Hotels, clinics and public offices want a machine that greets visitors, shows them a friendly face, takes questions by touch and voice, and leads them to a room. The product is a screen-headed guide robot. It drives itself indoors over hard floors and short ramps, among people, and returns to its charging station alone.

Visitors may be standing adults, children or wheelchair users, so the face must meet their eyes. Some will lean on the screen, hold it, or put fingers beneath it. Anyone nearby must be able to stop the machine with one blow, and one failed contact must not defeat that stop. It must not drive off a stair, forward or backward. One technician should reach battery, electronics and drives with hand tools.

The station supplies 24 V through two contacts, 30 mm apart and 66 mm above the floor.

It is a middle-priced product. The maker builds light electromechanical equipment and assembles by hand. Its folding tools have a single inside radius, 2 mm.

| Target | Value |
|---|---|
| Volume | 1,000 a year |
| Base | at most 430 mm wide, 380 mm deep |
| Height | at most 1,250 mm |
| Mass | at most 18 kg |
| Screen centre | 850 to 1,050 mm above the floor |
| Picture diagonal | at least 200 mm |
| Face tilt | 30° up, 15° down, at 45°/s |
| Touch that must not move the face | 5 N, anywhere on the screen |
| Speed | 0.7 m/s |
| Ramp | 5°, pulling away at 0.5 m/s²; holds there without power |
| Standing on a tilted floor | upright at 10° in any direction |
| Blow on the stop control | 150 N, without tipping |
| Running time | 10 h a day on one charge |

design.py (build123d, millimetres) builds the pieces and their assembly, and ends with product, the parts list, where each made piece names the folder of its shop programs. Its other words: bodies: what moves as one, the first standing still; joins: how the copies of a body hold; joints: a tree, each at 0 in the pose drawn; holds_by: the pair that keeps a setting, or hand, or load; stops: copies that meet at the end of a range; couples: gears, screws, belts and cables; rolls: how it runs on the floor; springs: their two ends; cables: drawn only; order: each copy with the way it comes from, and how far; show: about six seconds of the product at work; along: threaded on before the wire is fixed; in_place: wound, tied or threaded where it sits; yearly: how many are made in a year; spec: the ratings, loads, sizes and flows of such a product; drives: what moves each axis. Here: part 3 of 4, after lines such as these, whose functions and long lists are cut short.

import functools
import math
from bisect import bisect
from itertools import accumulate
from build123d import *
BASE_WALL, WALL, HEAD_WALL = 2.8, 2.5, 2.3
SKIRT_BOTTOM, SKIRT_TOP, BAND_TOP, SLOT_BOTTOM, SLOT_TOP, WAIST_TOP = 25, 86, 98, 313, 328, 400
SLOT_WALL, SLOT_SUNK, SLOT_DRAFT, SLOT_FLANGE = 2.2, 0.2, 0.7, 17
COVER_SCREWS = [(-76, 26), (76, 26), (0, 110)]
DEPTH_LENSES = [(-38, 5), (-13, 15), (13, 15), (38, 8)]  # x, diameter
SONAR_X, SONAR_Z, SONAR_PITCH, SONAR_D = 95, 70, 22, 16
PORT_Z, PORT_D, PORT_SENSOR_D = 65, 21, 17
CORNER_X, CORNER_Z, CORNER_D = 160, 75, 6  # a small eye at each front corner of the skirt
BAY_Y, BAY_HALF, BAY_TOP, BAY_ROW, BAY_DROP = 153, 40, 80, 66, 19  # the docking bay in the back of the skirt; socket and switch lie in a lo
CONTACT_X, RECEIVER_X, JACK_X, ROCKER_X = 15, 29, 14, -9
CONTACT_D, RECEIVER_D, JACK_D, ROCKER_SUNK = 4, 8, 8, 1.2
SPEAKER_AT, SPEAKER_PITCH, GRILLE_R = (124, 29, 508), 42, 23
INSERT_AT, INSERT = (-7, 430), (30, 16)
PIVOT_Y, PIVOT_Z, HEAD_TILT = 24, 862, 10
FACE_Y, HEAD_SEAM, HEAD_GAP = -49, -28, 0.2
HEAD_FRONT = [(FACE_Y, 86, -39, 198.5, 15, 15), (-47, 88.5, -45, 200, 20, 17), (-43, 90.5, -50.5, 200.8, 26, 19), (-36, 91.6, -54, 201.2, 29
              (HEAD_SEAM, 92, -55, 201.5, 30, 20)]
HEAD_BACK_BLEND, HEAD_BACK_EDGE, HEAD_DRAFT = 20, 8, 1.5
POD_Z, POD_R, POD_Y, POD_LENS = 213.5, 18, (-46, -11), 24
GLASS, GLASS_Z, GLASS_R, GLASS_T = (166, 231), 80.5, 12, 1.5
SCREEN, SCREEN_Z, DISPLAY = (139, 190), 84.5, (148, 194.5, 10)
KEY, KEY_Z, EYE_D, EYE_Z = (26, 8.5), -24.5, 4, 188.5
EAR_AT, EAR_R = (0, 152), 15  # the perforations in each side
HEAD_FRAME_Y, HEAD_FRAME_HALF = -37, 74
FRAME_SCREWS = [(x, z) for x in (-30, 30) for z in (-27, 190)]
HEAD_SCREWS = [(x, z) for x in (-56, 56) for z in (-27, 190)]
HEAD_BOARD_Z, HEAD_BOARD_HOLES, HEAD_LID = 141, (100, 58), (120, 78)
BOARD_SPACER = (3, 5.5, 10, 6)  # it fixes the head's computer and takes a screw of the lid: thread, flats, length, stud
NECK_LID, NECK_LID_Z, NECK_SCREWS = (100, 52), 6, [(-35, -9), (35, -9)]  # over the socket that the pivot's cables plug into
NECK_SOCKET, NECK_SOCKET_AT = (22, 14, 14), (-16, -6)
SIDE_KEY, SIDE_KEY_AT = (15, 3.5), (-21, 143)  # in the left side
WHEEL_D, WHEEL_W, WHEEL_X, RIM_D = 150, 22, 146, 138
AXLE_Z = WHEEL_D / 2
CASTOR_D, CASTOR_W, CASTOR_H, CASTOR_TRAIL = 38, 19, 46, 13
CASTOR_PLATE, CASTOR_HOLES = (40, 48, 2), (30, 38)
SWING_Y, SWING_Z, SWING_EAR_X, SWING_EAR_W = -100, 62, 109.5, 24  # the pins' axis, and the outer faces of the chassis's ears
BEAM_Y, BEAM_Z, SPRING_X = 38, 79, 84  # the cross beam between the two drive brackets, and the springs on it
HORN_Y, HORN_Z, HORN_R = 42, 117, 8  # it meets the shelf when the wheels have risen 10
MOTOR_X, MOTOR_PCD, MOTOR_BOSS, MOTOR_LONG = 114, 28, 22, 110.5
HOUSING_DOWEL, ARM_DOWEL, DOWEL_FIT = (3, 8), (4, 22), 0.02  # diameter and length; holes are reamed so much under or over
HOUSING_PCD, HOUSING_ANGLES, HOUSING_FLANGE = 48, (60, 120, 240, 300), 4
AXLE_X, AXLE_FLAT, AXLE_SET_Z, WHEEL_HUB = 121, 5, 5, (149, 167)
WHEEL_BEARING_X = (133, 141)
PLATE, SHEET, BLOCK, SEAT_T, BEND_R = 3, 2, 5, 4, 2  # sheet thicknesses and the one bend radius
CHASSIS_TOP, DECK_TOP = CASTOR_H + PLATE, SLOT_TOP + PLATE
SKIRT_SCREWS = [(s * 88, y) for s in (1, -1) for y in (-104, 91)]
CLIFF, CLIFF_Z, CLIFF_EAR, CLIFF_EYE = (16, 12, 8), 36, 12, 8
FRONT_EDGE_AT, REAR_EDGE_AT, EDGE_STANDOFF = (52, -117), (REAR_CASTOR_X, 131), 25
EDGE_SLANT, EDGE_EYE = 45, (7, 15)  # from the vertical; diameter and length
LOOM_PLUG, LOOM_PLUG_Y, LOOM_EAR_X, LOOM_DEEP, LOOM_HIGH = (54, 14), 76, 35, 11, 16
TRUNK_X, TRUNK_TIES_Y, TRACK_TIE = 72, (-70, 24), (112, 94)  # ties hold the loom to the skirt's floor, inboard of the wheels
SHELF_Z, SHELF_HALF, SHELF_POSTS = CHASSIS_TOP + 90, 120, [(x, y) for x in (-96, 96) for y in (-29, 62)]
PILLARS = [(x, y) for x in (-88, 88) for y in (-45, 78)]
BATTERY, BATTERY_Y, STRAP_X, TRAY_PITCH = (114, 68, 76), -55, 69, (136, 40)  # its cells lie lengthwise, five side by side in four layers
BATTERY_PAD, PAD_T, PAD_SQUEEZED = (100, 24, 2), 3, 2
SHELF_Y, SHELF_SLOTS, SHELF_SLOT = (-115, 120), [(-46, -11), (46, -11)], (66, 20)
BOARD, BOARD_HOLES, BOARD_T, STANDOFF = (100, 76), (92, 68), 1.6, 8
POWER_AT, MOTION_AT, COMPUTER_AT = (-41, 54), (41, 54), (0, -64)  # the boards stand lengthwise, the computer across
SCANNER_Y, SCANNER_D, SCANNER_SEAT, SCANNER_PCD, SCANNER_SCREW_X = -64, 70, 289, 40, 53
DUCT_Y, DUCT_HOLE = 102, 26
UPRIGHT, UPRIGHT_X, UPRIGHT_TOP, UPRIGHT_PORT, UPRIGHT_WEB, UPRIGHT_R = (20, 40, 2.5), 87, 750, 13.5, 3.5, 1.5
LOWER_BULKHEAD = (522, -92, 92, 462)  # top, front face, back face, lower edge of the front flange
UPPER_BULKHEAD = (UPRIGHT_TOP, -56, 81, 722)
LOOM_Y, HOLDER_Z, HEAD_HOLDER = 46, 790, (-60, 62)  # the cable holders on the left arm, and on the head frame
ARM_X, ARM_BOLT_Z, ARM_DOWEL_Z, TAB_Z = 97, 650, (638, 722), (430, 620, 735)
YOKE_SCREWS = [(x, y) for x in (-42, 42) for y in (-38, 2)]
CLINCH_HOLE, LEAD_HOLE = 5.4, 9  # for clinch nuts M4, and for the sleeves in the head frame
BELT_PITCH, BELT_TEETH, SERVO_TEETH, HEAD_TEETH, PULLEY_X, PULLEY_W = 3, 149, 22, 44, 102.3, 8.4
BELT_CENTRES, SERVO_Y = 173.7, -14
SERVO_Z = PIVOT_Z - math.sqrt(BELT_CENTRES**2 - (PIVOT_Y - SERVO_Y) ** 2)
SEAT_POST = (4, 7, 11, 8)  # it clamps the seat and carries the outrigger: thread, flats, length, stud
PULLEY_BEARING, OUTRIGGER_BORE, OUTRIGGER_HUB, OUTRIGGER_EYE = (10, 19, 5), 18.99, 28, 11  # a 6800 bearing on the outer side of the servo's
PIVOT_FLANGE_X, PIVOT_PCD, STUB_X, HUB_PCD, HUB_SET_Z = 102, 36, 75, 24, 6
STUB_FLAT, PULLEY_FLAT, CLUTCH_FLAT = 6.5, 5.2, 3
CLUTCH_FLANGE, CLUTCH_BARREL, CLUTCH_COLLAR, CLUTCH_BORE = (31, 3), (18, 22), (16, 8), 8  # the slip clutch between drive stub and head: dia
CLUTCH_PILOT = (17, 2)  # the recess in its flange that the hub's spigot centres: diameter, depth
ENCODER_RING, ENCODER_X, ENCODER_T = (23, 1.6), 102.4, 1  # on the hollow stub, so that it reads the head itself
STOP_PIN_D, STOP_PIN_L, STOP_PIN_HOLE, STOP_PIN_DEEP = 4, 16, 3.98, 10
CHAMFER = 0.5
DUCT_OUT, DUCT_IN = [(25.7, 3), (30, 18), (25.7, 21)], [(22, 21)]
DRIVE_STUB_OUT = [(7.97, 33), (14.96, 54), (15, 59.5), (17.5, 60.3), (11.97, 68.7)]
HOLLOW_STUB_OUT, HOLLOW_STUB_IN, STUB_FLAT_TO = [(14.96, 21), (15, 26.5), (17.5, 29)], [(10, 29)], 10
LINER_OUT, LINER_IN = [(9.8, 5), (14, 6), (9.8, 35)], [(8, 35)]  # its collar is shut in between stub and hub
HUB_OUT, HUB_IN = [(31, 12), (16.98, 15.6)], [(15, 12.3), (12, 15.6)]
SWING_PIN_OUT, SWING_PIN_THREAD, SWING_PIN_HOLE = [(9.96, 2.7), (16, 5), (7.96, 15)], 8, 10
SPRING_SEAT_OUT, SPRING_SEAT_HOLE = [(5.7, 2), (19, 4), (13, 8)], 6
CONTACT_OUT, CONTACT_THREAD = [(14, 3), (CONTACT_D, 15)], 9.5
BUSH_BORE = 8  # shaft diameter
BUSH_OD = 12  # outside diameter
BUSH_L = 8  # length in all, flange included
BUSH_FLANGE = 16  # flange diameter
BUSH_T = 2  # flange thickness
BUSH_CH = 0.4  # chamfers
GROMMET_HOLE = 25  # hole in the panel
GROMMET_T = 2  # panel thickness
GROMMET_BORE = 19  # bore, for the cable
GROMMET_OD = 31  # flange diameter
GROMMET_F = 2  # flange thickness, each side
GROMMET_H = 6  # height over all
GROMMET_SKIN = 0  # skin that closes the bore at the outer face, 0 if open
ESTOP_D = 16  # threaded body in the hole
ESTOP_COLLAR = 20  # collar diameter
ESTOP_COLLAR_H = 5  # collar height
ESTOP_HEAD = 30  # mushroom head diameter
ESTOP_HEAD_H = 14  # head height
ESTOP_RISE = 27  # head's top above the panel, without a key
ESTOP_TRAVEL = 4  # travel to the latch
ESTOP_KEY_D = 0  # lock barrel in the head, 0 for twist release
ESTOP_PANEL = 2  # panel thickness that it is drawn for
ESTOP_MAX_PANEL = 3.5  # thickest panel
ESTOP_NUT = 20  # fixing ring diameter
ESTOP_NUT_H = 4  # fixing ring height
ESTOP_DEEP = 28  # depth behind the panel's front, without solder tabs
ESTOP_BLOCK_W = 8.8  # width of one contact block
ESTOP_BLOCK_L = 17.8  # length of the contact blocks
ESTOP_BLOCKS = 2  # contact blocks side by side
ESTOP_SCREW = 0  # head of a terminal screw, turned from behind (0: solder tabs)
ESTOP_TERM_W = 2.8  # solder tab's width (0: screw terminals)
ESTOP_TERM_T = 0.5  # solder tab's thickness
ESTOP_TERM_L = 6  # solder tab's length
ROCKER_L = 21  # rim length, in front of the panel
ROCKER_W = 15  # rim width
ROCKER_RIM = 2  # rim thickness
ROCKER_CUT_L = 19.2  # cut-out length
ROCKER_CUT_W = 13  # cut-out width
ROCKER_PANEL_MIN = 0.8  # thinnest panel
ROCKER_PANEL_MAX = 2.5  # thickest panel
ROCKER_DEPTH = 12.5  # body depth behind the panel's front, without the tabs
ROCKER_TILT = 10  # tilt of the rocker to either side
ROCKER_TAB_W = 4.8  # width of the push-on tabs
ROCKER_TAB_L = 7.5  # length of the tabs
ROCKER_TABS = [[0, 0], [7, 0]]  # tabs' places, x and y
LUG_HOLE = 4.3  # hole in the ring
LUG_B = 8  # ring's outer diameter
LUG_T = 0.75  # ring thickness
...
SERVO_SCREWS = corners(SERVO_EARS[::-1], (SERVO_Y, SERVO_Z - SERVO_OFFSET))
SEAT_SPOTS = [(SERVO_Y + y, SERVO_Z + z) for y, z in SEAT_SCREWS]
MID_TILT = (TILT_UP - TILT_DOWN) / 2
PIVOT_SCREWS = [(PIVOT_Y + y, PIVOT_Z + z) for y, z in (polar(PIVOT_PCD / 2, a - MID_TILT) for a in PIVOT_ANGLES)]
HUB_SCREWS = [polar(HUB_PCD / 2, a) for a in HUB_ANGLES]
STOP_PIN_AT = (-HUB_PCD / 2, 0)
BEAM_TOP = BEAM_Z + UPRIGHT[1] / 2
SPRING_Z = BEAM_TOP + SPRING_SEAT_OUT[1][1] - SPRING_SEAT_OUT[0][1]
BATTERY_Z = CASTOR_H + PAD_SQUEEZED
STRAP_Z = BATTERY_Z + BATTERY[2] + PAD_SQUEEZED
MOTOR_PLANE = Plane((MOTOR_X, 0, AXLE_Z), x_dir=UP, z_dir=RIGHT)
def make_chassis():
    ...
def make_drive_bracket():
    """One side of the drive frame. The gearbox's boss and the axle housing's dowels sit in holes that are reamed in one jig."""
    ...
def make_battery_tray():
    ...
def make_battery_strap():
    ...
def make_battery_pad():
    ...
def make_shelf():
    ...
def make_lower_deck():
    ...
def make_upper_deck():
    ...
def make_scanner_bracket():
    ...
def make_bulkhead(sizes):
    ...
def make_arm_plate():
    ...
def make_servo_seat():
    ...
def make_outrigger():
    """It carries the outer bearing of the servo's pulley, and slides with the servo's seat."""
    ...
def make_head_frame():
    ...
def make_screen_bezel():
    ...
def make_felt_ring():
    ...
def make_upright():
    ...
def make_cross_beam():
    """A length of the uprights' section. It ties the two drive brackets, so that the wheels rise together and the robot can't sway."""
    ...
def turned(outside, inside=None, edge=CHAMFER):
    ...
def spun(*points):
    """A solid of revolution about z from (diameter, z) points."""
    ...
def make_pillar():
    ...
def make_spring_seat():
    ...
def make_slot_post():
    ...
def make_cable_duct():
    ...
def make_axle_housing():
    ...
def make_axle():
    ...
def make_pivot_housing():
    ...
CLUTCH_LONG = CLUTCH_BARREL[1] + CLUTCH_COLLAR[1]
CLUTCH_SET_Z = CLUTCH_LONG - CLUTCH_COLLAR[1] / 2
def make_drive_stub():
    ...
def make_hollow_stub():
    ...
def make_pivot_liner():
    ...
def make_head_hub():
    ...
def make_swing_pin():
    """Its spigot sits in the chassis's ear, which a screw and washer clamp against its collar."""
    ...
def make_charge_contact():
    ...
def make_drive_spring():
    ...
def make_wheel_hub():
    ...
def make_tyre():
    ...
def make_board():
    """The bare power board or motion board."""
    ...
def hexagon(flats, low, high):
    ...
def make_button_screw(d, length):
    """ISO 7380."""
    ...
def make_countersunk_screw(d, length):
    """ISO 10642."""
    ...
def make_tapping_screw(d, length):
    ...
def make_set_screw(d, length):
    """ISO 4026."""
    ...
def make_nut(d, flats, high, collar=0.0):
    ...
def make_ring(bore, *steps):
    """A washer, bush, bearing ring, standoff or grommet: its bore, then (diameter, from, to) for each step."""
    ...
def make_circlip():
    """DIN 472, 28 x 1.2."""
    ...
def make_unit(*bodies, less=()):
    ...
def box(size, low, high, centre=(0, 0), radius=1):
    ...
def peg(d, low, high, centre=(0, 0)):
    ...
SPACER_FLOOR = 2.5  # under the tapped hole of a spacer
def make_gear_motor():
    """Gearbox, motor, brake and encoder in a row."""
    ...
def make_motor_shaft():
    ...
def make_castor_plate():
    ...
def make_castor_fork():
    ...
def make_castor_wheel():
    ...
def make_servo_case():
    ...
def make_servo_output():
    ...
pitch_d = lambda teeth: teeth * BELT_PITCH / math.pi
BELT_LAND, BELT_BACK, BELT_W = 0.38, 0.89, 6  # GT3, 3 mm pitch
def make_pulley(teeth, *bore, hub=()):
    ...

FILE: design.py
def make_servo_pulley():
    """It sits on the servo's spline, and its hub runs in the outrigger's bearing."""
    shoulder, end = OUTRIGGER_X - PULLEY_X, OUTRIGGER_X - PULLEY_X + PULLEY_BEARING[2]
    hub = spun((0, PULLEY_W), (12, PULLEY_W), (12, shoulder), (PULLEY_BEARING[0], shoulder), (PULLEY_BEARING[0], end - CHAMFER), (PULLEY_BEARING[0] - 2 * CHAMFER, end), (0, end))
    return make_pulley(SERVO_TEETH, spun((0, 0), (5.9, 0), (5.9, 3.6), (3.2, 3.6), (3.2, 5.6), (6.6, 5.6), (6.6, end), (0, end)), hub=[hub])


def make_belt():
    def loop(grow):
        a, b = pitch_d(SERVO_TEETH) / 2 + grow, pitch_d(HEAD_TEETH) / 2 + grow
        turn, far = 90 + math.degrees(math.asin((b - a) / BELT_CENTRES)), Vector(BELT_CENTRES, 0)
        p, q, r, s = Vector(polar(a, turn)), Vector(polar(a, -turn)), far + polar(b, -turn), far + polar(b, turn)
        return Face(Wire([Edge.make_three_point_arc(p, (-a, 0), q), Edge.make_line(q, r), Edge.make_three_point_arc(r, far + (b, 0), s), Edge.make_line(s, p)]))
    with BuildPart() as belt:
        with BuildSketch():
            add(loop(BELT_BACK))
            add(loop(-BELT_LAND), mode=Mode.SUBTRACT)
        extrude(amount=BELT_W / 2, both=True)
    return belt.part


def make_battery():
    with BuildPart() as pack:
        Box(*BATTERY, align=(Align.CENTER, Align.CENTER, Align.MIN))
        fillet(pack.edges(), 4)
    return pack.part


def make_computer(size, pitch):
    """A single-board computer with its heat sink and a row of sockets along two edges."""
    fins = [box((1.5, 34), BOARD_T + 3, 14, (x, 0), 0.2) for x in range(-18, 19, 6)]
    sockets = [box((11, 8), BOARD_T, 8, (x, s * (size[1] / 2 - 5)), 0.5) for x in (-30, -15, 0, 15, 30) for s in (-1, 1)]
    return make_unit(box(size, 0, BOARD_T, radius=3), box((40, 34), BOARD_T, BOARD_T + 3), *fins, *sockets, less=[peg(3.2, -1, 3, p) for p in corners(pitch)])


def make_scanner():
    shoulder, top = SLOT_BOTTOM - SCANNER_SEAT, SLOT_TOP - SCANNER_SEAT - 1.5
    return make_unit(spun((0, 0), (SCANNER_D, 0), (SCANNER_D, shoulder), (SCANNER_D - 6, shoulder + 1), (SCANNER_D - 9, top - 1), (SCANNER_D - 12, top), (0, top)),
                     less=[peg(3, 0, 6, (x, y - SCANNER_Y)) for x, y in SCANNER_SCREWS])


def lens(d, low, high):
    """A barrel with a stepped mouth and a domed glass."""
    return spun((0, low), (d, low), (d, high), (0.84 * d, high), (0.6 * d, high - 0.09 * d), (0.44 * d, high - 0.09 * d), (0.3 * d, high - 0.04 * d), (0, high - 0.02 * d))


CAMERA_EARS = [(s * CAMERA_EAR_X, s * -6.5) for s in (-1, 1)]


def make_depth_camera():
    barrels = [Pos(x, 0) * lens(d, 0, CAMERA_BACK - 1.8 - abs(x) / 40) for x, d in DEPTH_LENSES]
    return make_unit(box((100, 22), -2, 0, radius=3), box((78, 22), -17, -2, radius=3), *barrels, less=[peg(3.2, -3, 1, p) for p in CAMERA_EARS])


def make_sonar():
    return make_unit(spun((0, -12), (13, -12), (13, 1.4), (10.5, 1.4), (9.5, 0), (6, 0), (5, 0.8), (0, 1)))


def make_port_sensor():
    return make_unit(lens(PORT_SENSOR_D, -12, 2.4))


def make_cliff_sensor():
    return make_unit(box(CLIFF[:2], 0, CLIFF[2]), box((12, 8), 0, 2, (CLIFF_EAR - 2, 0)), peg(CLIFF_EYE, SKIRT_BOTTOM + 1 - CLIFF_Z, 0), less=[peg(3.2, -1, 3, (CLIFF_EAR, 0))])


def make_edge_sensor():
    """Its eye looks down and toward -y."""
    eye = Plane((0, 0, CLIFF[2] / 2), z_dir=(0, *polar(1, 270 - EDGE_SLANT)))
    return make_unit(box(CLIFF[:2], 0, CLIFF[2]), box((2 * CLIFF_EAR + 8, 8), 0, 2), rod(eye, EDGE_EYE[0], 0, EDGE_EYE[1]), less=[peg(3.2, -1, 3, (s * CLIFF_EAR, 0)) for s in (-1, 1)])


def make_loom_socket():
    """Its mouth is a funnel that opens downward."""
    long, wide = LOOM_PLUG
    mouth = Solid.make_loft([box((long - gap, wide - gap), z, z + 1).faces().sort_by(Axis.Z)[0].outer_wire() for gap, z in ((0, 0), (3, 3))])
    return make_unit(box((long + 3, wide + 3), 0, LOOM_HIGH), box((2 * LOOM_EAR_X + 8, 8), 0, 2),
                     less=[mouth, box((long - 2.8, wide - 2.8), 0, LOOM_DEEP + 1), *(peg(3.4, -1, 3, (s * LOOM_EAR_X, 0)) for s in (-1, 1))])


def make_loom_plug():
    long, wide = LOOM_PLUG
    return make_unit(box(LOOM_PLUG, -5, 8), box((2 * LOOM_EAR_X + 8, 8), 0, 2), box((long - 3, wide - 3), 8, CHASSIS_TOP + LOOM_DEEP - CLIFF_Z),
                     less=[peg(3.2, -1, 3, (s * LOOM_EAR_X, 0)) for s in (-1, 1)])


def make_spacer(d, flats, long, stud):
    """A hexagon spacer with a stud below and a tapped hole above."""
    return make_unit(hexagon(flats, 0, long), spun((0, -stud), (0.76 * d, -stud), (d, 0.12 * d - stud), (d, 0), (0, 0)), less=[peg(d, SPACER_FLOOR, long)])


def make_shelf_post():
    long = SHELF_Z - CHASSIS_TOP
    return make_unit(hexagon(7, 0, long), less=[peg(4, 0, 10), peg(4, long - 10, long)])


def make_clutch_housing():
    return make_unit(peg(CLUTCH_FLANGE[0], 0, CLUTCH_FLANGE[1]), peg(CLUTCH_BARREL[0], 0, CLUTCH_BARREL[1]),
                     less=[peg(13, -1, CLUTCH_LONG), peg(CLUTCH_PILOT[0], -1, CLUTCH_PILOT[1]), *(peg(3.4, -1, 4, p) for p in HUB_SCREWS)])


def make_clutch_hub():
    """Its collar stands behind the neck lid, where a key reaches the set screw."""
    lead_in = Pos(0, 0, CLUTCH_PILOT[1]) * spun((0, 0), (CLUTCH_BORE + 1, 0), (CLUTCH_BORE - 2, 1.5), (0, 1.5))
    set_hole = rod(Plane((0, 0, CLUTCH_SET_Z), z_dir=RIGHT), 4, 0, CLUTCH_COLLAR[0])  # M4
    return make_unit(peg(12.96, CLUTCH_PILOT[1], CLUTCH_LONG), peg(CLUTCH_COLLAR[0], CLUTCH_BARREL[1], CLUTCH_LONG), less=[peg(CLUTCH_BORE, -1, CLUTCH_LONG + 1), lead_in, set_hole])


def make_encoder_reader():
    """A quarter ring that lies under two screws of the pivot housing, with its sensor beside the magnet's rim."""
    r = PIVOT_PCD / 2
    with BuildPart() as reader:
        with BuildSketch():
            SlotArc(Edge.make_three_point_arc(*(polar(r, a) for a in (-45, 0, 45))), 7)
            holes(3.4, [polar(r, a) for a in (-45, 45)])
        extrude(amount=ENCODER_T)
        add(box((9, 9), 0, 4, (ENCODER_RING[0] / 2 + 5.5, 0)))
    return reader.part


def make_neck_socket():
    wide, long, high = NECK_SOCKET
    return make_unit(box((wide, long), 0, high), less=[box(size, high - 6, high + 1, (x, 0), 0.3) for x, size in ((-5, (6, 4.7)), (5, (5.2, 3)))])


def make_side_key():
    return make_unit(box(SIDE_KEY, -HEAD_WALL - 0.8, 0, radius=2), box((SIDE_KEY[0] + 5, SIDE_KEY[1] + 3), 0, 4))


def make_dowel(d, length):
    return make_unit(turned([(d, length)], edge=0.3))


def make_slot_grommet():
    pill = lambda grow, low, high: box([v + 2 * grow for v in SHELF_SLOT], low, high, radius=20)
    return make_unit(pill(0, 0, SHEET), pill(2.5, -1.5, 0), pill(2.5, SHEET, SHEET + 1.5), less=[pill(-1.5, -2, SHEET + 2)])


HOLDER_REACH = 9.5  # from its sticky face to the cables' middle


def make_cable_holder():
    """It grips two cables of 3 mm that run along its x."""
    return make_unit(box((19, 19), 0, 1.5), box((5, 9.4), 1.5, HOLDER_REACH + 3, radius=0.5),
                     less=[bar(Plane((0, 0, HOLDER_REACH), x_dir=BACK, z_dir=RIGHT), (6.6, 3.2), 2, -4, 4)])


def make_speaker():
    basket = spun((0, -22), (34, -22), (34, -12), (28, -12), (46, -2), (46, 0), (0, 0))
    return make_unit(box((52, 52), -1.5, 0, radius=6), basket, less=[spun((0, -5), (12, -7), (42, 0), (0, 0)), *(peg(3.2, -2, 1, p) for p in corners((SPEAKER_PITCH, SPEAKER_PITCH)))])


def make_display():
    return make_unit(box((SCREEN[0] - 0.4, SCREEN[1] - 0.4), 0, GLASS_T), box(DISPLAY[:2], -DISPLAY[2], 0))


def make_bush_bush():
    with BuildPart() as bush:
        with Locations((0, 0, BUSH_T - BUSH_L)):
            Cylinder(BUSH_OD / 2, BUSH_L, align=(Align.CENTER, Align.CENTER, Align.MIN))
        Cylinder(BUSH_FLANGE / 2, BUSH_T, align=(Align.CENTER, Align.CENTER, Align.MIN))
        Cylinder(BUSH_BORE / 2, 3 * BUSH_L, mode=Mode.SUBTRACT)
        rims = bush.edges().filter_by(GeomType.CIRCLE).group_by(Axis.Z)
        chamfer(rims[0] + rims[-1], BUSH_CH)
    return bush.part


def make_grommet_grommet():
    with BuildPart() as grommet:
        with Locations((0, 0, GROMMET_F / 2), (0, 0, -GROMMET_T - GROMMET_F / 2)):
            Cylinder(GROMMET_OD / 2, GROMMET_F)
        fillet(grommet.edges(), 0.4 * GROMMET_F)
        with Locations((0, 0, -GROMMET_T / 2)):
            Cylinder(GROMMET_HOLE / 2, GROMMET_T)  # the groove that the panel sits in
        with Locations((0, 0, GROMMET_F - GROMMET_SKIN)):
            Cylinder(GROMMET_BORE / 2, GROMMET_H - GROMMET_SKIN, align=(Align.CENTER, Align.CENTER, Align.MAX), mode=Mode.SUBTRACT)
        rims = grommet.edges().filter_by(GeomType.CIRCLE).filter_by(lambda e: abs(e.radius - GROMMET_BORE / 2) < 0.01).sort_by(Axis.Z)
        fillet(rims[:1] if GROMMET_SKIN else rims, 0.2 * GROMMET_F)
    return grommet.part


def make_estop_body():
    with BuildPart() as body:
        Cylinder(ESTOP_COLLAR / 2, ESTOP_COLLAR_H, align=(Align.CENTER, Align.CENTER, Align.MIN))
        fillet(body.edges().group_by(Axis.Z)[-1], 1.2)
        Cylinder(ESTOP_D / 2, ESTOP_MAX_PANEL + ESTOP_NUT_H + 2, rotation=(180, 0, 0), align=(Align.CENTER, Align.CENTER, Align.MIN))
        with Locations((0, 0, ESTOP_COLLAR_H)):
            Cylinder(0.41 * ESTOP_D + 0.15, 2 * ESTOP_TRAVEL + 2, mode=Mode.SUBTRACT)  # the head's stem slides here
    return body.part


def make_estop_head():
    with BuildPart() as head:
        with Locations((0, 0, ESTOP_RISE - ESTOP_HEAD_H / 2)):
            Cylinder(ESTOP_HEAD / 2, ESTOP_HEAD_H)
        fillet(head.edges().group_by(Axis.Z)[-1], 0.5 * ESTOP_HEAD_H)
        fillet(head.edges().group_by(Axis.Z)[0], 1.5)
        with Locations((0, 0, ESTOP_COLLAR_H - 0.8)):
            Cylinder(0.41 * ESTOP_D, ESTOP_RISE - ESTOP_COLLAR_H - 2, align=(Align.CENTER, Align.CENTER, Align.MIN))
        if ESTOP_KEY_D:
            with Locations((0, 0, ESTOP_RISE - 1)):
                Cylinder(ESTOP_KEY_D / 2, 5, align=(Align.CENTER, Align.CENTER, Align.MIN))
            with Locations((0, 0, ESTOP_RISE + 4)):
                Box(2, 0.55 * ESTOP_KEY_D, 6, mode=Mode.SUBTRACT)  # keyway
        else:
            with BuildSketch(Plane.XY.offset(ESTOP_RISE)):  # arrows that show the way to turn
                for a in (0, 120, 240):
                    SlotArc(CenterArc((0, 0), 0.19 * ESTOP_HEAD, a, 60), 0.035 * ESTOP_HEAD)
                    with Locations(Location((0.19 * ESTOP_HEAD * math.cos(math.radians(a)), 0.19 * ESTOP_HEAD * math.sin(math.radians(a)), 0), (0, 0, a + 30))):
                        RegularPolygon(0.07 * ESTOP_HEAD, 3)
            extrude(amount=-0.7, mode=Mode.SUBTRACT)
    return head.part


def make_estop_nut():
    with BuildPart() as nut:
        with Locations((0, 0, -ESTOP_PANEL - ESTOP_NUT_H / 2)):
            Cylinder(ESTOP_NUT / 2, ESTOP_NUT_H)
            with PolarLocations(ESTOP_NUT / 2, 12):
                Cylinder(0.05 * ESTOP_NUT, ESTOP_NUT_H, mode=Mode.SUBTRACT)
            Cylinder(ESTOP_D / 2, ESTOP_NUT_H, mode=Mode.SUBTRACT)
    return nut.part


def make_estop_contacts():
    top = -ESTOP_MAX_PANEL - ESTOP_NUT_H - 2
    with BuildPart() as contacts:
        with Locations((0, 0, top - 3)):
            Box(ESTOP_COLLAR, ESTOP_COLLAR, 6)  # coupling on the body's end
        fillet(contacts.edges().filter_by(Axis.Z), 2)
        with Locations((0, 0, (top - 6 - ESTOP_DEEP) / 2)):
            with GridLocations(ESTOP_BLOCK_W, 0, ESTOP_BLOCKS, 1):
                Box(ESTOP_BLOCK_W - 0.3, ESTOP_BLOCK_L, ESTOP_DEEP + top - 6)
        if ESTOP_SCREW:
            with GridLocations(ESTOP_BLOCK_W, ESTOP_BLOCK_L, ESTOP_BLOCKS, 2):
                with Locations((0, 0, 8 - ESTOP_DEEP)):
                    Box(4.5, 12, 4.5, mode=Mode.SUBTRACT)  # the wire goes in at the block's end
            with GridLocations(ESTOP_BLOCK_W, ESTOP_BLOCK_L - 10, ESTOP_BLOCKS, 2):
                with Locations((0, 0, -ESTOP_DEEP)):
                    Cylinder(ESTOP_SCREW / 2 + 0.5, 6, mode=Mode.SUBTRACT)
                with Locations((0, 0, 2.2 - ESTOP_DEEP)):
                    Cylinder(ESTOP_SCREW / 2, 2.4)  # terminal screw, sunk
                with Locations((0, 0, 1 - ESTOP_DEEP)):
                    Box(ESTOP_SCREW, 1, 1.6, mode=Mode.SUBTRACT)
        else:
            with Locations((0, 0, -ESTOP_DEEP - ESTOP_TERM_L / 2)):
                with GridLocations(ESTOP_BLOCK_W, ESTOP_BLOCK_L - 1.6 * ESTOP_TERM_W, ESTOP_BLOCKS, 2):
                    Box(ESTOP_TERM_W, ESTOP_TERM_T, ESTOP_TERM_L)
    return contacts.part


def make_rocker_housing():
    with BuildPart() as housing:
        with Locations((0, 0, ROCKER_RIM / 2)):
            Box(ROCKER_L, ROCKER_W, ROCKER_RIM)
        fillet(housing.edges().filter_by(Axis.Z), 1)
        chamfer(housing.faces().sort_by(Axis.Z)[-1].edges(), 0.5)
        with Locations((0, 0, -ROCKER_DEPTH / 2)):
            Box(ROCKER_CUT_L - 0.3, ROCKER_CUT_W - 0.3, ROCKER_DEPTH)
        with BuildSketch(Plane.XZ):  # snap wedges at both ends; their slopes take every panel thickness
            end = ROCKER_CUT_L / 2 - 0.2
            Polygon((end, -ROCKER_PANEL_MIN), (end + 0.75, -ROCKER_PANEL_MAX - 0.4), (end, -ROCKER_DEPTH * 0.65), align=None)
            mirror(about=Plane.YZ)
        extrude(amount=ROCKER_CUT_W * 0.22, both=True)
        with Locations((0, 0, -2.5 - ROCKER_L / 10)):  # well for the rocker
            Box(ROCKER_CUT_L - 2.3, ROCKER_CUT_W - 1.7, ROCKER_L, align=(Align.CENTER, Align.CENTER, Align.MIN), mode=Mode.SUBTRACT)
        with Locations(Location((0, 0, ROCKER_RIM / 2), (90, 0, 0))):
            Cylinder(0.65, ROCKER_CUT_W - 0.8, mode=Mode.SUBTRACT)  # the rocker's pivots snap in here
        with Locations(*[(x, y, -ROCKER_DEPTH - ROCKER_TAB_L / 2) for x, y in ROCKER_TABS]):
            Box(0.8, ROCKER_TAB_W, ROCKER_TAB_L)
        with Locations(*[Location((x, y, -ROCKER_DEPTH - ROCKER_TAB_L * 0.6), (0, 90, 0)) for x, y in ROCKER_TABS]):
            Cylinder(ROCKER_TAB_W / 7, 2, mode=Mode.SUBTRACT)
    return housing.part

def make_rocker_rocker():
    r, slope = ROCKER_CUT_L / 2 - 1.3, math.tan(math.radians(ROCKER_TILT))
    top = ROCKER_RIM / 2 + 0.3  # height of the V's bottom above the pivot
    with BuildPart() as level:
        with BuildSketch(Plane.XZ):
            Circle(r)
            Polygon((0, top), (r, top + r * slope), (r, -2), (-r, -2), (-r, top + r * slope), align=None, mode=Mode.INTERSECT)
        extrude(amount=ROCKER_CUT_W / 2 - 1, both=True)
        with Locations(Location((0, 0, 0), (90, 0, 0))):
            Cylinder(0.6, ROCKER_CUT_W - 0.9)
        with BuildSketch(Plane(Location((0.55 * r, 0, top + 0.55 * r * slope), (0, -ROCKER_TILT, 0)))):
            Rectangle(r * 0.4, 0.6)  # I: on
        extrude(amount=-0.2, mode=Mode.SUBTRACT)
        with BuildSketch(Plane(Location((-0.55 * r, 0, top + 0.55 * r * slope), (0, ROCKER_TILT, 0)))):
            Circle(r * 0.2)  # O: off
            Circle(r * 0.2 - 0.5, mode=Mode.SUBTRACT)
        extrude(amount=-0.2, mode=Mode.SUBTRACT)
    with BuildPart() as rocker:
        with Locations(Location((0, 0, ROCKER_RIM / 2), (0, -ROCKER_TILT, 0))):
            add(level.part)
    return rocker.part


def make_lug_terminal():
    with BuildPart() as terminal:
        with BuildSketch():
            Circle(LUG_B / 2)
            with Locations((LUG_F / 2 - 0.1, 0)):
                Rectangle(LUG_F - 0.2, 0.85 * LUG_BARREL)  # the neck, which runs into the barrel
            Circle(LUG_HOLE / 2, mode=Mode.SUBTRACT)
        extrude(amount=LUG_T)
        with BuildSketch(Plane.YZ.offset(LUG_F - 0.8)):
            with Locations((0, LUG_BARREL / 2)):
                Circle(LUG_BARREL / 2)
                Circle(LUG_BARREL / 2 - LUG_T, mode=Mode.SUBTRACT)
        extrude(amount=LUG_BARRELL)
    return terminal.part


def make_lug_sleeve():
    with BuildPart() as sleeve:
        with BuildSketch(Plane.YZ.offset(LUG_F)):
            with Locations((0, LUG_BARREL / 2)):
                Circle(LUG_SLEEVE / 2)
                Circle(LUG_BARREL / 2 + 0.03, mode=Mode.SUBTRACT)
        extrude(amount=LUG_H)
        fillet(sleeve.edges().filter_by(GeomType.CIRCLE).group_by(Axis.X)[-1].sort_by(SortBy.RADIUS)[-1], 0.2)
    return sleeve.part


# ---- Where things go
def spots(points, z, way=UP):
    return [at((*p, z), way) for p in points]


def both(place):
    """A place on the right drive unit, and the same on the left."""
    return [side * place for side in SIDES]


def on_axle(x, u=0, v=0):
    return MOTOR_PLANE.location * Pos(u, v, x - MOTOR_X)


def on_pivot(side, x, way=1):
    """On the tilt axis, x from the middle, pointing outward (way 1) or inward; its own x points to the back of the head."""
    return HEAD * at((side * x, 0, 0), (side * way, 0, 0), BACK)


def sideways(side, x, y, z, way=1):
    return at((side * x, y, z), (side * way, 0, 0), UP)


def swing_to(y, z, height):
    """The angle of the drive frame at which this point of it has that height."""
    arm = Vector(y - SWING_Y, z - SWING_Z)
    return round(math.degrees(math.asin((height - SWING_Z) / arm.length) - math.atan2(arm.Y, arm.X)), 2)


def head_wall(side, y, z):
    """On the inside of the head's side wall."""
    c, s = polar(1, HEAD_DRAFT)
    return HEAD * at((side * (HEAD_FRONT[-1][1] - HEAD_WALL - (y - HEAD_SEAM) * s / c), y, z), (-side * c, -s, 0), UP)


BOTH = (1, -1)
BRACKET_NUTS = [on_axle(MOTOR_X, *p) * Rot(180, 0, 0) for p in HOUSING_SCREWS]
BRACKET_OUT, SWING_EAR_IN, CHEEK_IN = MOTOR_X + BLOCK, SWING_EAR_X - PLATE, HEAD_FRAME_HALF - SHEET
LOOM_TIES = [p for s in BOTH for p in (*(at((s * TRUNK_X, y, SKIRT_BOTTOM + BASE_WALL), UP, BACK) for y in TRUNK_TIES_Y),
                                       *(Pos(s * TRACK_TIE[0], way * TRACK_TIE[1], SKIRT_BOTTOM + BASE_WALL) for way in BOTH))]
NECK = HEAD * at((NECK_SOCKET_AT[0], HEAD_FRAME_Y + SHEET, NECK_SOCKET_AT[1]), BACK, RIGHT)
READER = at((-PIVOT_FLANGE_X, PIVOT_Y, PIVOT_Z), LEFT, (0, *polar(1, -45 - MID_TILT)))
READER_SCREWS = [PIVOT_SCREWS[0], PIVOT_SCREWS[3]]
CASTORS = [Pos(x, y, CASTOR_H) * Rot(0, 0, math.copysign(90, y)) for x, y in CASTOR_SPOTS]  # all swung inward, as they stand when the skirt goes on
SWING_DOWN = swing_to(BEAM_Y + UPRIGHT[0] / 2 - UPRIGHT_R, BEAM_Z - UPRIGHT[1] / 2 + UPRIGHT_R, CHASSIS_TOP + UPRIGHT_R)  # the beam lies on the chassis
SWING_UP = swing_to(HORN_Y, HORN_Z, SHELF_Z - HORN_R)
BOARD_Z = SHELF_Z + STANDOFF
POWER_BOARD, MOTION_BOARD = [Pos(*p, BOARD_Z) * Rot(0, 0, 90) for p in (POWER_AT, MOTION_AT)]
UPRIGHT_IN, UPRIGHT_OUT = UPRIGHT_X - UPRIGHT[0] / 2, UPRIGHT_X + UPRIGHT[0] / 2
SERVO_X = ARM_X - SEAT_T - 2.5
HUB_X, PIVOT_BEARING_X = HEAD_FRAME_HALF + HUB_OUT[0][1], STUB_X + HOLLOW_STUB_OUT[0][1] + 0.5
PIVOT_HOUSINGS = [at((s * PIVOT_FLANGE_X, PIVOT_Y, PIVOT_Z), (-s, 0, 0), (0, *polar(-1, -MID_TILT))) for s in BOTH]
CAMERA = WINDOW_PLANE.location * Pos(0, 0, -CAMERA_BACK)
SPEAKERS = [sideways(s, *SPEAKER_AT) for s in BOTH]
bay = lambda x, z=0, drop=0: BAY.location * Pos(x, drop, z)
behind_bay = lambda x, z=0, drop=0: bay(x, -BASE_WALL - z, drop) * Rot(180, 0, 0)
WASHER_T, NUT_T = 0.8, 3.2  # ISO 7089 and ISO 4032, M4
LUGS = [behind_bay(s * CONTACT_X, WASHER_T + NUT_T) * Rot(0, 0, 90) for s in BOTH]  # between two nuts, so that no plastic lies in their grip
SWITCH, JACK = bay(ROCKER_X, -ROCKER_SUNK, BAY_DROP), bay(JACK_X, 0, BAY_DROP)
OUTRIGGER_X = ARM_X + PLATE + WASHER_T + SEAT_POST[2]

if __name__ == "__main__":
    bracket, motor, shaft, housing, axle = make_drive_bracket(), make_gear_motor(), make_motor_shaft(), make_axle_housing(), make_axle()
    hub, tyre, circlip = make_wheel_hub(), make_tyre(), make_circlip()
    plate, fork, roller = make_castor_plate(), make_castor_fork(), make_castor_wheel()
    pin, spring, spring_seat, shelf_post = make_swing_pin(), make_drive_spring(), make_spring_seat(), make_shelf_post()
    pillar, post, upright, arm, large_washer = make_pillar(), make_slot_post(), make_upright(), make_arm_plate(), make_ring(5.3, (15, 0, 1.2))
    cliff, sonar, contact, speaker = make_cliff_sensor(), make_sonar(), make_charge_contact(), make_speaker()
    pivot_housing, head_hub, felt = make_pivot_housing(), make_head_hub(), make_felt_ring()
    receiver = make_unit(lens(RECEIVER_D + 3, 0, 2), peg(RECEIVER_D, -10, 0))
    insert = make_unit(box((INSERT[0] - 0.4, INSERT[1] - 0.4), 0, 1.8, radius=4.3), box((INSERT[0] - 5.4, INSERT[1] - 5.4), -8, 0, radius=2))
    microphone, antenna = make_unit(peg(9.7, 0, 4.5)), make_unit(box((44, 10), 0, 0.6))
    standoff, clinch = make_ring(3, (4.2, 0, STANDOFF)), make_ring(4, (CLINCH_HOLE, -0.9, 0), (7.9, 0, 2))
    sleeve = make_ring(5, (12, -1.5, 0), (LEAD_HOLE, 0, SHEET), (12, SHEET, SHEET + 1.5))
    pad, holder, edging, corner_sensor = make_battery_pad(), make_cable_holder(), make_slot_grommet(), make_unit(lens(CORNER_D + 2, 0, 1.2), peg(CORNER_D - 0.1, -8, 0))
    button, tapping = make_button_screw, make_tapping_screw
    assembly = Compound(children=[
        Pos() * make_chassis(),  # Chassis-1
        *[p * clinch for p in spots(CHASSIS_NUTS, CHASSIS_TOP)],  # Chassis nut
        *[sideways(s, SWING_EAR_X - SWING_PIN_OUT[0][1], SWING_Y, SWING_Z) * pin for s in BOTH],  # Swing pin
        *[sideways(s, SWING_EAR_IN, SWING_Y, SWING_Z, -1) * large_washer for s in BOTH],  # Swing washer
        *[sideways(s, SWING_EAR_IN - 1.2, SWING_Y, SWING_Z, -1) * button(5, 8) for s in BOTH],  # Swing screw
        *[Pos(x, 0, 0) * bracket for x in (MOTOR_X, -BRACKET_OUT)],  # Drive bracket
        *[sideways(s, MOTOR_X, SWING_Y, SWING_Z, -1) * make_bush_bush() for s in BOTH],  # Swing bush
        *[side * p * clinch for side in SIDES for p in BRACKET_NUTS],  # Bracket nut
        *[side * on_axle(MOTOR_X + 0.5, *p) * make_dowel(*HOUSING_DOWEL) for side in SIDES for p in HOUSING_DOWELS],  # Housing dowel
        at((0, BEAM_Y, BEAM_Z), RIGHT, BACK) * make_cross_beam(),  # Cross beam-1
        *[sideways(s, BRACKET_OUT, *p) * button(5, 16) for s in BOTH for p in BEAM_SCREWS],  # Beam screw
        *[p * spring_seat for z, way in ((BEAM_TOP - SPRING_SEAT_OUT[0][1], UP), (SHELF_Z + SPRING_SEAT_OUT[0][1], DOWN)) for p in spots(SPRINGS, z, way)],  # Spring seat
        *[p * spring for p in spots(SPRINGS, SPRING_Z)],  # Drive spring
        *[p * motor for p in both(on_axle(MOTOR_X))],  # Gear motor
        *[p * shaft for p in both(on_axle(MOTOR_X))],  # Motor shaft
        *[side * on_axle(BRACKET_OUT, *p) * button(3, 10) for side in SIDES for p in MOTOR_SCREWS],  # Motor screw
        *[p * housing for p in both(on_axle(BRACKET_OUT))],  # Axle housing
        *[side * on_axle(BRACKET_OUT + HOUSING_FLANGE, *p) * button(4, 12) for side in SIDES for p in HOUSING_SCREWS],  # Housing screw
        *[side * on_axle(x) * make_ring(17.7, (28, 0, 8)) for side in SIDES for x in WHEEL_BEARING_X],  # Wheel bearing outer
        *[side * on_axle(x) * make_ring(12, (17.1, 0, 8)) for side in SIDES for x in WHEEL_BEARING_X],  # Wheel bearing inner
        *[p * circlip for p in both(on_axle(WHEEL_BEARING_X[0] - 1.2))],  # Circlip
        *[p * axle for p in both(on_axle(AXLE_X))],  # Axle
        *[p * make_set_screw(4, 6) for p in both(at((AXLE_X + AXLE_SET_Z, 0, AXLE_Z + 9), UP))],  # Axle set screw
        *[p * hub for p in both(on_axle(WHEEL_X))],  # Wheel hub
        *[p * tyre for p in both(on_axle(WHEEL_X))],  # Tyre
        *[p * large_washer for p in both(on_axle(WHEEL_HUB[1]))],  # Wheel washer
        *[p * button(5, 10) for p in both(on_axle(WHEEL_HUB[1] + 1.2))],  # Wheel screw
        *[p * plate for p in CASTORS],  # Castor plate
        *[p * fork for p in CASTORS],  # Castor fork
        *[p * roller for p in CASTORS],  # Castor wheel
        *[p * button(4, 8) for p in spots(CASTOR_SCREWS[:4], CASTOR_H - CASTOR_PLATE[2], DOWN)],  # Front castor screw
        *[p * button(4, 8) for p in spots(CASTOR_SCREWS[4:], CASTOR_H - CASTOR_PLATE[2], DOWN)],  # Rear castor screw
        *[p * make_ring(3, (4.2, 0, EDGE_STANDOFF)) for p in spots(EDGE_STANDOFFS, CASTOR_H)],  # Sensor standoff
        *[p * make_edge_sensor() for p in FRONT_EDGES + REAR_EDGES],  # Edge sensor
        *[at(p + (0, 0, 2), UP) * button(3, 8) for p in REAR_EDGE_SCREWS],  # Sensor screw
        Pos(0, LOOM_PLUG_Y, CHASSIS_TOP) * make_loom_socket(),  # Loom socket-1
        Pos(0, LOOM_PLUG_Y, CLIFF_Z) * make_loom_plug(),  # Loom plug-1
        *[at(p + (0, 0, 2), UP) * tapping(2.9, 9.5) for p in PLUG_SCREWS],  # Plug screw
        *[p * holder for p in LOOM_TIES],  # Loom tie
        *[p * button(3, 5) for p in spots(LOOM_SCREWS, CHASSIS_TOP + 2)],  # Loom screw
        *[p * shelf_post for p in spots(SHELF_POSTS, CHASSIS_TOP)],  # Shelf post
        *[p * button(4, 10) for p in spots(SHELF_POSTS, CASTOR_H, DOWN)],  # Post screw
        *[p * pillar for p in spots(PILLARS, CHASSIS_TOP)],  # Pillar
        *[p * button(5, 16) for p in spots(PILLARS, CASTOR_H, DOWN)],  # Pillar screw
        Pos() * make_skirt(),  # Skirt-1
        *[p * button(4, 8) for p in spots(SKIRT_SCREWS, CASTOR_H - WELL_FLOOR, DOWN)],  # Skirt screw
        *[p * cliff for p in CLIFFS],  # Cliff sensor
        *[at(p + (0, 0, 2), UP) * tapping(2.9, 9.5) for p in CLIFF_SCREWS],  # Cliff screw
        *[p.location * corner_sensor for p in CORNER_SEATS],  # Corner sensor
        *[p.location * make_ring(12.6, (SONAR_D + 0.4, -6, 0), (SONAR_D + 3.5, 0, 1.8)) for p in SONARS],  # Sonar sleeve
        *[p.location * sonar for p in SONARS],  # Sonar
        PORT_SEAT.location * make_ring(PORT_SENSOR_D - 0.5, (PORT_D + 0.6, -6, 0), (PORT_D + 4, 0, 3)),  # Port sleeve-1
        PORT_SEAT.location * make_port_sensor(),  # Port sensor-1
        *[bay(s * RECEIVER_X) * receiver for s in BOTH],  # Dock receiver
        *[behind_bay(s * RECEIVER_X) * make_nut(RECEIVER_D, 10, 2) for s in BOTH],  # Receiver nut
        *[bay(s * CONTACT_X, CONTACT_OUT[0][1]) * Rot(180, 0, 0) * contact for s in BOTH],  # Charge contact
        *[behind_bay(s * CONTACT_X) * make_ring(4.3, (9, 0, WASHER_T)) for s in BOTH],  # Contact washer
        *[p * make_lug_terminal() for p in LUGS],  # Ring terminal
        *[p * make_lug_sleeve() for p in LUGS],  # Terminal sleeve
        *[p * Pos(0, 0, z) * make_nut(4, 7, NUT_T) for z in (-NUT_T, LUG_T) for p in LUGS],  # Contact nut
        JACK * make_unit(peg(10, 0, 2), peg(JACK_D, -8, 0), peg(6.5, -13, -8), less=[peg(5.7, -7, 3) - peg(2.45, -8, 0)]),  # Charge socket-1
        behind_bay(JACK_X, 0, BAY_DROP) * make_nut(JACK_D, 10, 2),  # Socket nut-1
        SWITCH * make_rocker_housing(),  # Power switch-1
        SWITCH * make_rocker_rocker(),  # Switch rocker-1
        Pos() * make_battery_tray(),  # Battery tray-1
        *[p * button(4, 8) for p in spots(TRAY_SCREWS, CASTOR_H - SHEET, DOWN)],  # Tray screw
        Pos(0, BATTERY_Y, BATTERY_Z) * make_battery(),  # Battery-1
        *[Pos(0, BATTERY_Y, z) * pad for z in (STRAP_Z - PAD_T, CASTOR_H)],  # Battery pad
        Pos() * make_battery_strap(),  # Battery strap-1
        *[p * clinch for p in spots(STRAP_SCREWS, CHASSIS_TOP + SHEET)],  # Strap nut
        *[p * button(4, 8) for p in spots(STRAP_SCREWS, CASTOR_H, DOWN)],  # Strap screw
        Pos() * make_shelf(),  # Shelf-1
        *[p * edging for p in spots(SHELF_SLOTS, SHELF_Z)],  # Slot grommet
        *[at(p - (0, SHEET, 0), FRONT) * clinch for p in HATCH_SCREWS],  # Hatch nut
        *[p * button(4, 8) for p in spots(SHELF_POSTS, SHELF_Z + SHEET)],  # Shelf screw
        *[p * standoff for p in spots(SHELF_STANDOFFS, SHELF_Z)],  # Shelf standoff
        POWER_BOARD * make_board(),  # Power board-1
        MOTION_BOARD * make_board(),  # Motion board-1
        Pos(*COMPUTER_AT, BOARD_Z) * make_computer(BOARD, BOARD_HOLES),  # Navigation computer-1
        *[p * button(3, 6) for p in spots(SHELF_STANDOFFS, BOARD_Z + BOARD_T)],  # Board screw
        Pos() * make_bell(),  # Bell-1
        Pos() * make_service_hatch(),  # Service hatch-1
        *[at(p + (0, WELL_FLOOR, 0), BACK) * button(4, 8) for p in HATCH_SCREWS],  # Hatch screw
        Pos() * make_wheel_cover(),  # Right wheel cover-1
        Pos() * make_wheel_cover(-1),  # Left wheel cover-1
        *[f.location * Pos(*p, -BASE_WALL) * Rot(180, 0, 0) * tapping(2.9, 9.5) for f in FACETS for p in COVER_SCREWS],  # Cover screw
        Pos() * make_depth_window(),  # Depth window-1
        CAMERA * make_depth_camera(),  # Depth camera-1
        *[CAMERA * Pos(*p, -2) * Rot(180, 0, 0) * tapping(2.9, 9.5) for p in CAMERA_EARS],  # Camera screw
        Pos() * make_lower_deck(),  # Lower deck-1
        *[p * clinch for p in spots(SCANNER_EARS, SLOT_BOTTOM)],  # Scanner nut
        Pos() * make_slot_window(),  # Slot window-1
        *[at((p.X, p.Y, SLOT_BOTTOM + SLOT_WALL), UP) * tapping(3.5, 13) for p in BELL_SCREWS],  # Bell screw
        Pos() * make_scanner_bracket(),  # Scanner bracket-1
        Pos(0, SCANNER_Y, SCANNER_SEAT) * make_scanner(),  # Laser scanner-1
        *[p * button(3, 6) for p in spots(SCANNER_SCREWS, SCANNER_SEAT - SHEET, DOWN)],  # Scanner screw
        *[p * button(4, 6) for p in spots(SCANNER_EARS, SLOT_BOTTOM - 2 * SHEET, DOWN)],  # Scanner bracket screw
        *[p * post for p in spots(PILLARS, SLOT_TOP, DOWN)],  # Slot post
        Pos(0, DUCT_Y, SLOT_BOTTOM - DUCT_OUT[0][1]) * make_cable_duct(),  # Cable duct-1
        Pos() * make_upper_deck(),  # Upper deck-1
        *[at((p.X, p.Y, SLOT_TOP), DOWN) * clinch for p in WAIST_WELLS],  # Waist nut
        *[p * button(5, 30) for p in spots(PILLARS, DECK_TOP)],  # Deck screw
        *[Pos(s * UPRIGHT_X, PIVOT_Y) * upright for s in BOTH],  # Upright
        *[p * button(5, 12) for p in spots(UPRIGHT_SCREWS, SLOT_TOP, DOWN)],  # Upright screw
        Pos() * make_waist_ring(),  # Waist ring-1
        *[at((p.X, p.Y, DECK_TOP + WELL_FLOOR), UP) * button(4, 8) for p in WAIST_WELLS],  # Waist screw
        Pos() * make_bulkhead(LOWER_BULKHEAD),  # Lower bulkhead-1
        Pos() * make_bulkhead(UPPER_BULKHEAD),  # Upper bulkhead-1
        Pos(0, LOOM_Y, LOWER_BULKHEAD[0]) * make_grommet_grommet(),  # Grommet-1
        *[at((x, y - SHEET, z), FRONT) * clinch for x, y, z in BACK_SCREWS],  # Back nut
        *[sideways(s, ARM_X + PLATE - ARM_DOWEL[1], PIVOT_Y, z) * make_dowel(*ARM_DOWEL) for s in BOTH for z in ARM_DOWEL_Z],  # Arm dowel
        *[Pos(x, 0, 0) * arm for x in (ARM_X, -ARM_X - PLATE)],  # Arm plate
        *[p * holder for p in (sideways(-1, ARM_X + PLATE, PIVOT_Y, HOLDER_Z), HEAD * at((HEAD_HOLDER[0], HEAD_FRAME_Y + SHEET, HEAD_HOLDER[1]), BACK, UP))],  # Cable holder
        *[sideways(s, UPRIGHT_OUT, PIVOT_Y, z) * button(4, 30) for s in BOTH for z in BOLT_Z[:2]],  # Bulkhead bolt
        *[sideways(s, ARM_X + PLATE, PIVOT_Y, z) * button(4, 30) for s in BOTH for z in (*BOLT_Z[2:], ARM_BOLT_Z)],  # Arm bolt
        *[sideways(s, UPRIGHT_IN - SHEET * (z in BOLT_Z), PIVOT_Y, z, -1) * make_nut(4, 7, 3.2, 1.8) for s in BOTH for z in (*BOLT_Z, ARM_BOLT_Z)],  # Lock nut
        Pos(ARM_X - SEAT_T, 0, 0) * make_servo_seat(),  # Servo seat-1
        *[sideways(1, ARM_X + PLATE, *p) * make_ring(4.3, (9, 0, WASHER_T)) for p in SEAT_SPOTS],  # Seat washer
        *[sideways(1, ARM_X + PLATE + WASHER_T, *p) * make_spacer(*SEAT_POST) for p in SEAT_SPOTS],  # Seat post
        Pos(OUTRIGGER_X, 0, 0) * make_outrigger(),  # Outrigger-1
        *[sideways(1, OUTRIGGER_X + SEAT_T, *p) * button(4, 10) for p in SEAT_SPOTS],  # Outrigger screw
        sideways(1, OUTRIGGER_X, SERVO_Y, SERVO_Z) * make_ring(13.4, (PULLEY_BEARING[1], 0, PULLEY_BEARING[2])),  # Pulley bearing outer-1
        sideways(1, OUTRIGGER_X, SERVO_Y, SERVO_Z) * make_ring(PULLEY_BEARING[0], (12.9, 0, PULLEY_BEARING[2])),  # Pulley bearing inner-1
        sideways(1, SERVO_X, SERVO_Y, SERVO_Z) * make_servo_case(),  # Servo case-1
        sideways(1, SERVO_X, SERVO_Y, SERVO_Z) * make_servo_output(),  # Servo output-1
        *[sideways(1, SERVO_X, *p, -1) * button(3, 6) for p in SERVO_SCREWS],  # Servo screw
        sideways(1, PULLEY_X, SERVO_Y, SERVO_Z) * make_servo_pulley(),  # Servo pulley-1
        sideways(1, PULLEY_X + 5.6, SERVO_Y, SERVO_Z) * button(3, 6),  # Pulley screw-1

        at((PULLEY_X + PULLEY_W / 2, SERVO_Y, SERVO_Z), RIGHT, (0, PIVOT_Y - SERVO_Y, PIVOT_Z - SERVO_Z)) * make_belt(),  # Belt-1
        Pos() * make_yoke_cover(),  # Yoke cover-1
        *[p * tapping(3.5, 9.5) for p in spots(YOKE_SCREWS, UPPER_BULKHEAD[0] - SHEET, DOWN)],  # Yoke screw
        *[p * pivot_housing for p in PIVOT_HOUSINGS],  # Pivot housing
        *[sideways(s, PIVOT_FLANGE_X, *p) * make_countersunk_screw(3, 5) for s in BOTH for p in PIVOT_SCREWS if s > 0 or p not in READER_SCREWS],  # Pivot screw
        READER * make_encoder_reader(),  # Encoder reader-1
        *[sideways(-1, PIVOT_FLANGE_X + ENCODER_T, *p) * button(3, 6) for p in READER_SCREWS],  # Reader screw
        on_pivot(-1, ENCODER_X) * make_ring(HOLLOW_STUB_OUT[-1][0] + 0.05, (ENCODER_RING[0], 0, ENCODER_RING[1])),  # Encoder ring-1
        *[on_pivot(s, PIVOT_BEARING_X) * make_ring(18.4, (24, 0, 5)) for s in BOTH],  # Pivot bearing outer
        *[on_pivot(s, PIVOT_BEARING_X) * make_ring(15, (17.9, 0, 5)) for s in BOTH],  # Pivot bearing inner
        on_pivot(1, STUB_X - DRIVE_STUB_OUT[0][1]) * make_drive_stub(),  # Drive stub-1
        on_pivot(-1, STUB_X) * make_hollow_stub(),  # Hollow stub-1
        on_pivot(-1, STUB_X - LINER_OUT[1][1]) * make_pivot_liner(),  # Pivot liner-1
        *[on_pivot(s, HUB_X - STOP_PIN_DEEP) * Pos(*STOP_PIN_AT) * make_dowel(STOP_PIN_D, STOP_PIN_L) for s in BOTH],  # Stop pin
        on_pivot(1, PULLEY_X) * make_pulley(HEAD_TEETH, peg(12, 0, PULLEY_W), rod(Plane((0, 0, PULLEY_W / 2), z_dir=RIGHT), 3, 0, pitch_d(HEAD_TEETH) / 2)),  # Head pulley-1
        on_pivot(1, PULLEY_X + PULLEY_W / 2) * at((PULLEY_FLAT + 12, 0, 0), RIGHT) * make_set_screw(3, 12),  # Pulley set screw-1
        *[on_pivot(s, HUB_X, -1) * head_hub for s in BOTH],  # Head hub
        *[on_pivot(s, HUB_X) * felt for s in BOTH],  # Felt ring
        on_pivot(-1, HUB_X - HUB_SET_Z) * at((STUB_FLAT + 8, 0, 0), RIGHT) * make_set_screw(4, 8),  # Hub set screw-1
        *[on_pivot(-1, CHEEK_IN, -1) * Pos(*p) * button(3, 8) for p in HUB_SCREWS],  # Hub screw
        on_pivot(1, CHEEK_IN, -1) * make_clutch_housing(),  # Clutch housing-1
        on_pivot(1, CHEEK_IN, -1) * make_clutch_hub(),  # Clutch hub-1
        on_pivot(1, CHEEK_IN - CLUTCH_SET_Z) * at((CLUTCH_FLAT + 6, 0, 0), RIGHT) * make_set_screw(4, 6),  # Clutch set screw-1
        *[on_pivot(1, CHEEK_IN - CLUTCH_FLANGE[1], -1) * Pos(*p) * button(3, 12) for p in HUB_SCREWS],  # Clutch screw
        HEAD * make_head_frame(),  # Head frame-1
        *[HEAD * at((0, HEAD_FRAME_Y, z), BACK) * sleeve for z in (KEY_Z, EYE_Z)],  # Lead sleeve
        *[HEAD * at((x, HEAD_FRAME_Y, z), BACK) * standoff for x, z in HEAD_STANDOFFS + NECK_SCREWS],  # Head standoff
        NECK * make_neck_socket(),  # Neck socket-1
        HEAD * at((0, HEAD_BOARD_Y, HEAD_BOARD_Z), BACK, RIGHT) * make_computer([v + 8 for v in HEAD_BOARD_HOLES], HEAD_BOARD_HOLES),  # Head computer-1
        *[HEAD * at((x, HEAD_BOARD_Y + BOARD_T, z), BACK) * make_spacer(*BOARD_SPACER) for x, z in HEAD_STANDOFFS],  # Computer spacer
        HEAD * make_head_lid(),  # Head lid-1
        *[HEAD * at((x, HEAD_LID_Y + WELL_FLOOR, z), BACK) * button(3, 8) for x, z in HEAD_STANDOFFS],  # Lid screw
        HEAD * make_neck_lid(),  # Neck lid-1
        *[HEAD * at((x, HEAD_BOARD_Y + WELL_FLOOR, z), BACK) * button(3, 8) for x, z in NECK_SCREWS],  # Neck screw
        HEAD * make_head_front(),  # Head front-1
        HEAD * face_plane(0, FACE_Y + GLASS_T).location * make_screen_bezel(),  # Screen bezel-1
        HEAD * face_plane(SCREEN_Z, FACE_Y + GLASS_T).location * make_display(),  # Touch display-1
        HEAD * face_plane(KEY_Z, FACE_Y + GLASS_T).location * make_unit(box((KEY[0] - 0.4, KEY[1] - 0.4), 0, GLASS_T + 0.2, radius=5), box((KEY[0] + 4, KEY[1] + 4), -4, 0, radius=2)),  # Home key-1
        HEAD * face_plane(EYE_Z, FACE_Y + GLASS_T).location * make_unit(lens(EYE_D - 0.3, 0, GLASS_T), peg(EYE_D + 3, -6, 0)),  # Bezel camera-1
        HEAD * face_plane(POD_Z, POD_Y[0] + HEAD_WALL).location * make_unit(lens(POD_LENS, 0, HEAD_WALL + 0.4), peg(POD_LENS + 2.5, -12, 0)),  # Top camera-1
        *[HEAD * at((x, HEAD_FRAME_Y + SHEET, z), BACK) * tapping(2.9, 9.5) for x, z in FRAME_SCREWS],  # Frame screw
        HEAD * make_head_back(),  # Head back-1
        *[HEAD * at((x, HEAD_FRAME_Y + SHEET + HEAD_WELL_FLOOR, z), BACK) * tapping(2.9, 9.5) for x, z in HEAD_SCREWS],  # Head screw
        *[head_wall(s, *EAR_AT) * microphone for s in BOTH],  # Microphone
        *[head_wall(s, -19, 105) * antenna for s in BOTH],  # Antenna
        head_wall(-1, *SIDE_KEY_AT) * make_side_key(),  # Side key-1
        Pos() * make_side_shell(),  # Right side shell-1
        Pos() * make_side_shell(-1),  # Left side shell-1
        *[at((s * UPRIGHT_X, TAB_Y + TAB_T + 0.06, z), BACK) * tapping(3.5, 9.5) for s in BOTH for z in TAB_Z],  # Shell screw
        *[p * speaker for p in SPEAKERS],  # Speaker
        *[p * Pos(*q, -1.5) * Rot(180, 0, 0) * tapping(2.9, 9.5) for p in SPEAKERS for q in corners((SPEAKER_PITCH, SPEAKER_PITCH))],  # Speaker screw
        *[at((s * INSERT_SEAT.origin.X, *INSERT_AT), (s, 0, 0), BACK) * insert for s in BOTH],  # Side sensor
        Pos() * make_lip(),  # Lip-1
        Pos() * make_chest_panel(),  # Chest panel-1
        *[at((x, y + SHEET, z), BACK) * tapping(3.5, 13) for x, y, z in LIP_SCREWS + CHEST_SCREWS],  # Panel screw
        Pos() * make_back_cover(),  # Back cover-1
        *[at((x, y + WELL_FLOOR, z), BACK) * button(4, 8) for x, y, z in BACK_SCREWS],  # Back screw
        STOP_SEAT.location * make_estop_body(),  # Stop button-1
        STOP_SEAT.location * make_estop_head(),  # Stop head-1
        STOP_SEAT.offset(ESTOP_PANEL - WALL).location * make_estop_nut(),  # Stop nut-1
        STOP_SEAT.location * make_estop_contacts(),  # Stop contacts-1
    ])


# ---- The product
def named(name, *numbers):
    """Copies by their numbers; with one number n, the first n."""
    return [f"{name}-{k}" for k in (range(1, numbers[0] + 1) if len(numbers) == 1 else range(numbers[0], numbers[1] + 1))]


def made(material, finish, *names, **more):
    return {name: {"folder": name.lower().replace(" ", "_").replace("-", "_"), "material": material, "finish": finish, **more} for name in names}


def stock(designation, *names):
    return {name: {"bought": designation} for name in names}


def unit(designation, material, finish, grams, **more):
    return {"bought": designation, "material": material, "finish": finish, "grams": grams, **more}


def thread(d, start, end, male=False, pitch=None):
    return {"male": male, "d": d, "pitch": pitch or {3: 0.5, 4: 0.7, 5: 0.8}[d], "from": list(start), "to": list(end)}


def spacer(sizes, grams):
    d, flats, long, stud = sizes
    return unit(f"hexagon spacer M{d} x {long}, {flats} across flats, stud {stud} long", "steel", "zinc steel", grams,
                threads=[thread(d, (0, 0, 0), (0, 0, -stud), True), thread(d, (0, 0, long), (0, 0, SPACER_FLOOR))])


def put(names, way=UP, travel=40, **more):
    return {"put": [names] if isinstance(names, str) else names, "from": [round(v, 4) for v in way], "travel": travel, **more}


def group(name, first, *steps):
    return {"group": name, "steps": [{"put": [first] if isinstance(first, str) else first}, *steps]}


def hinge(name, parent, point, axis, **more):
    return {"name": name, "type": "hinge", "on": parent, "moves": name, "at": list(point), "axis": list(axis), **more}


def head_way(way):
    return Vector(way).rotate(Axis.X, -HEAD_TILT)
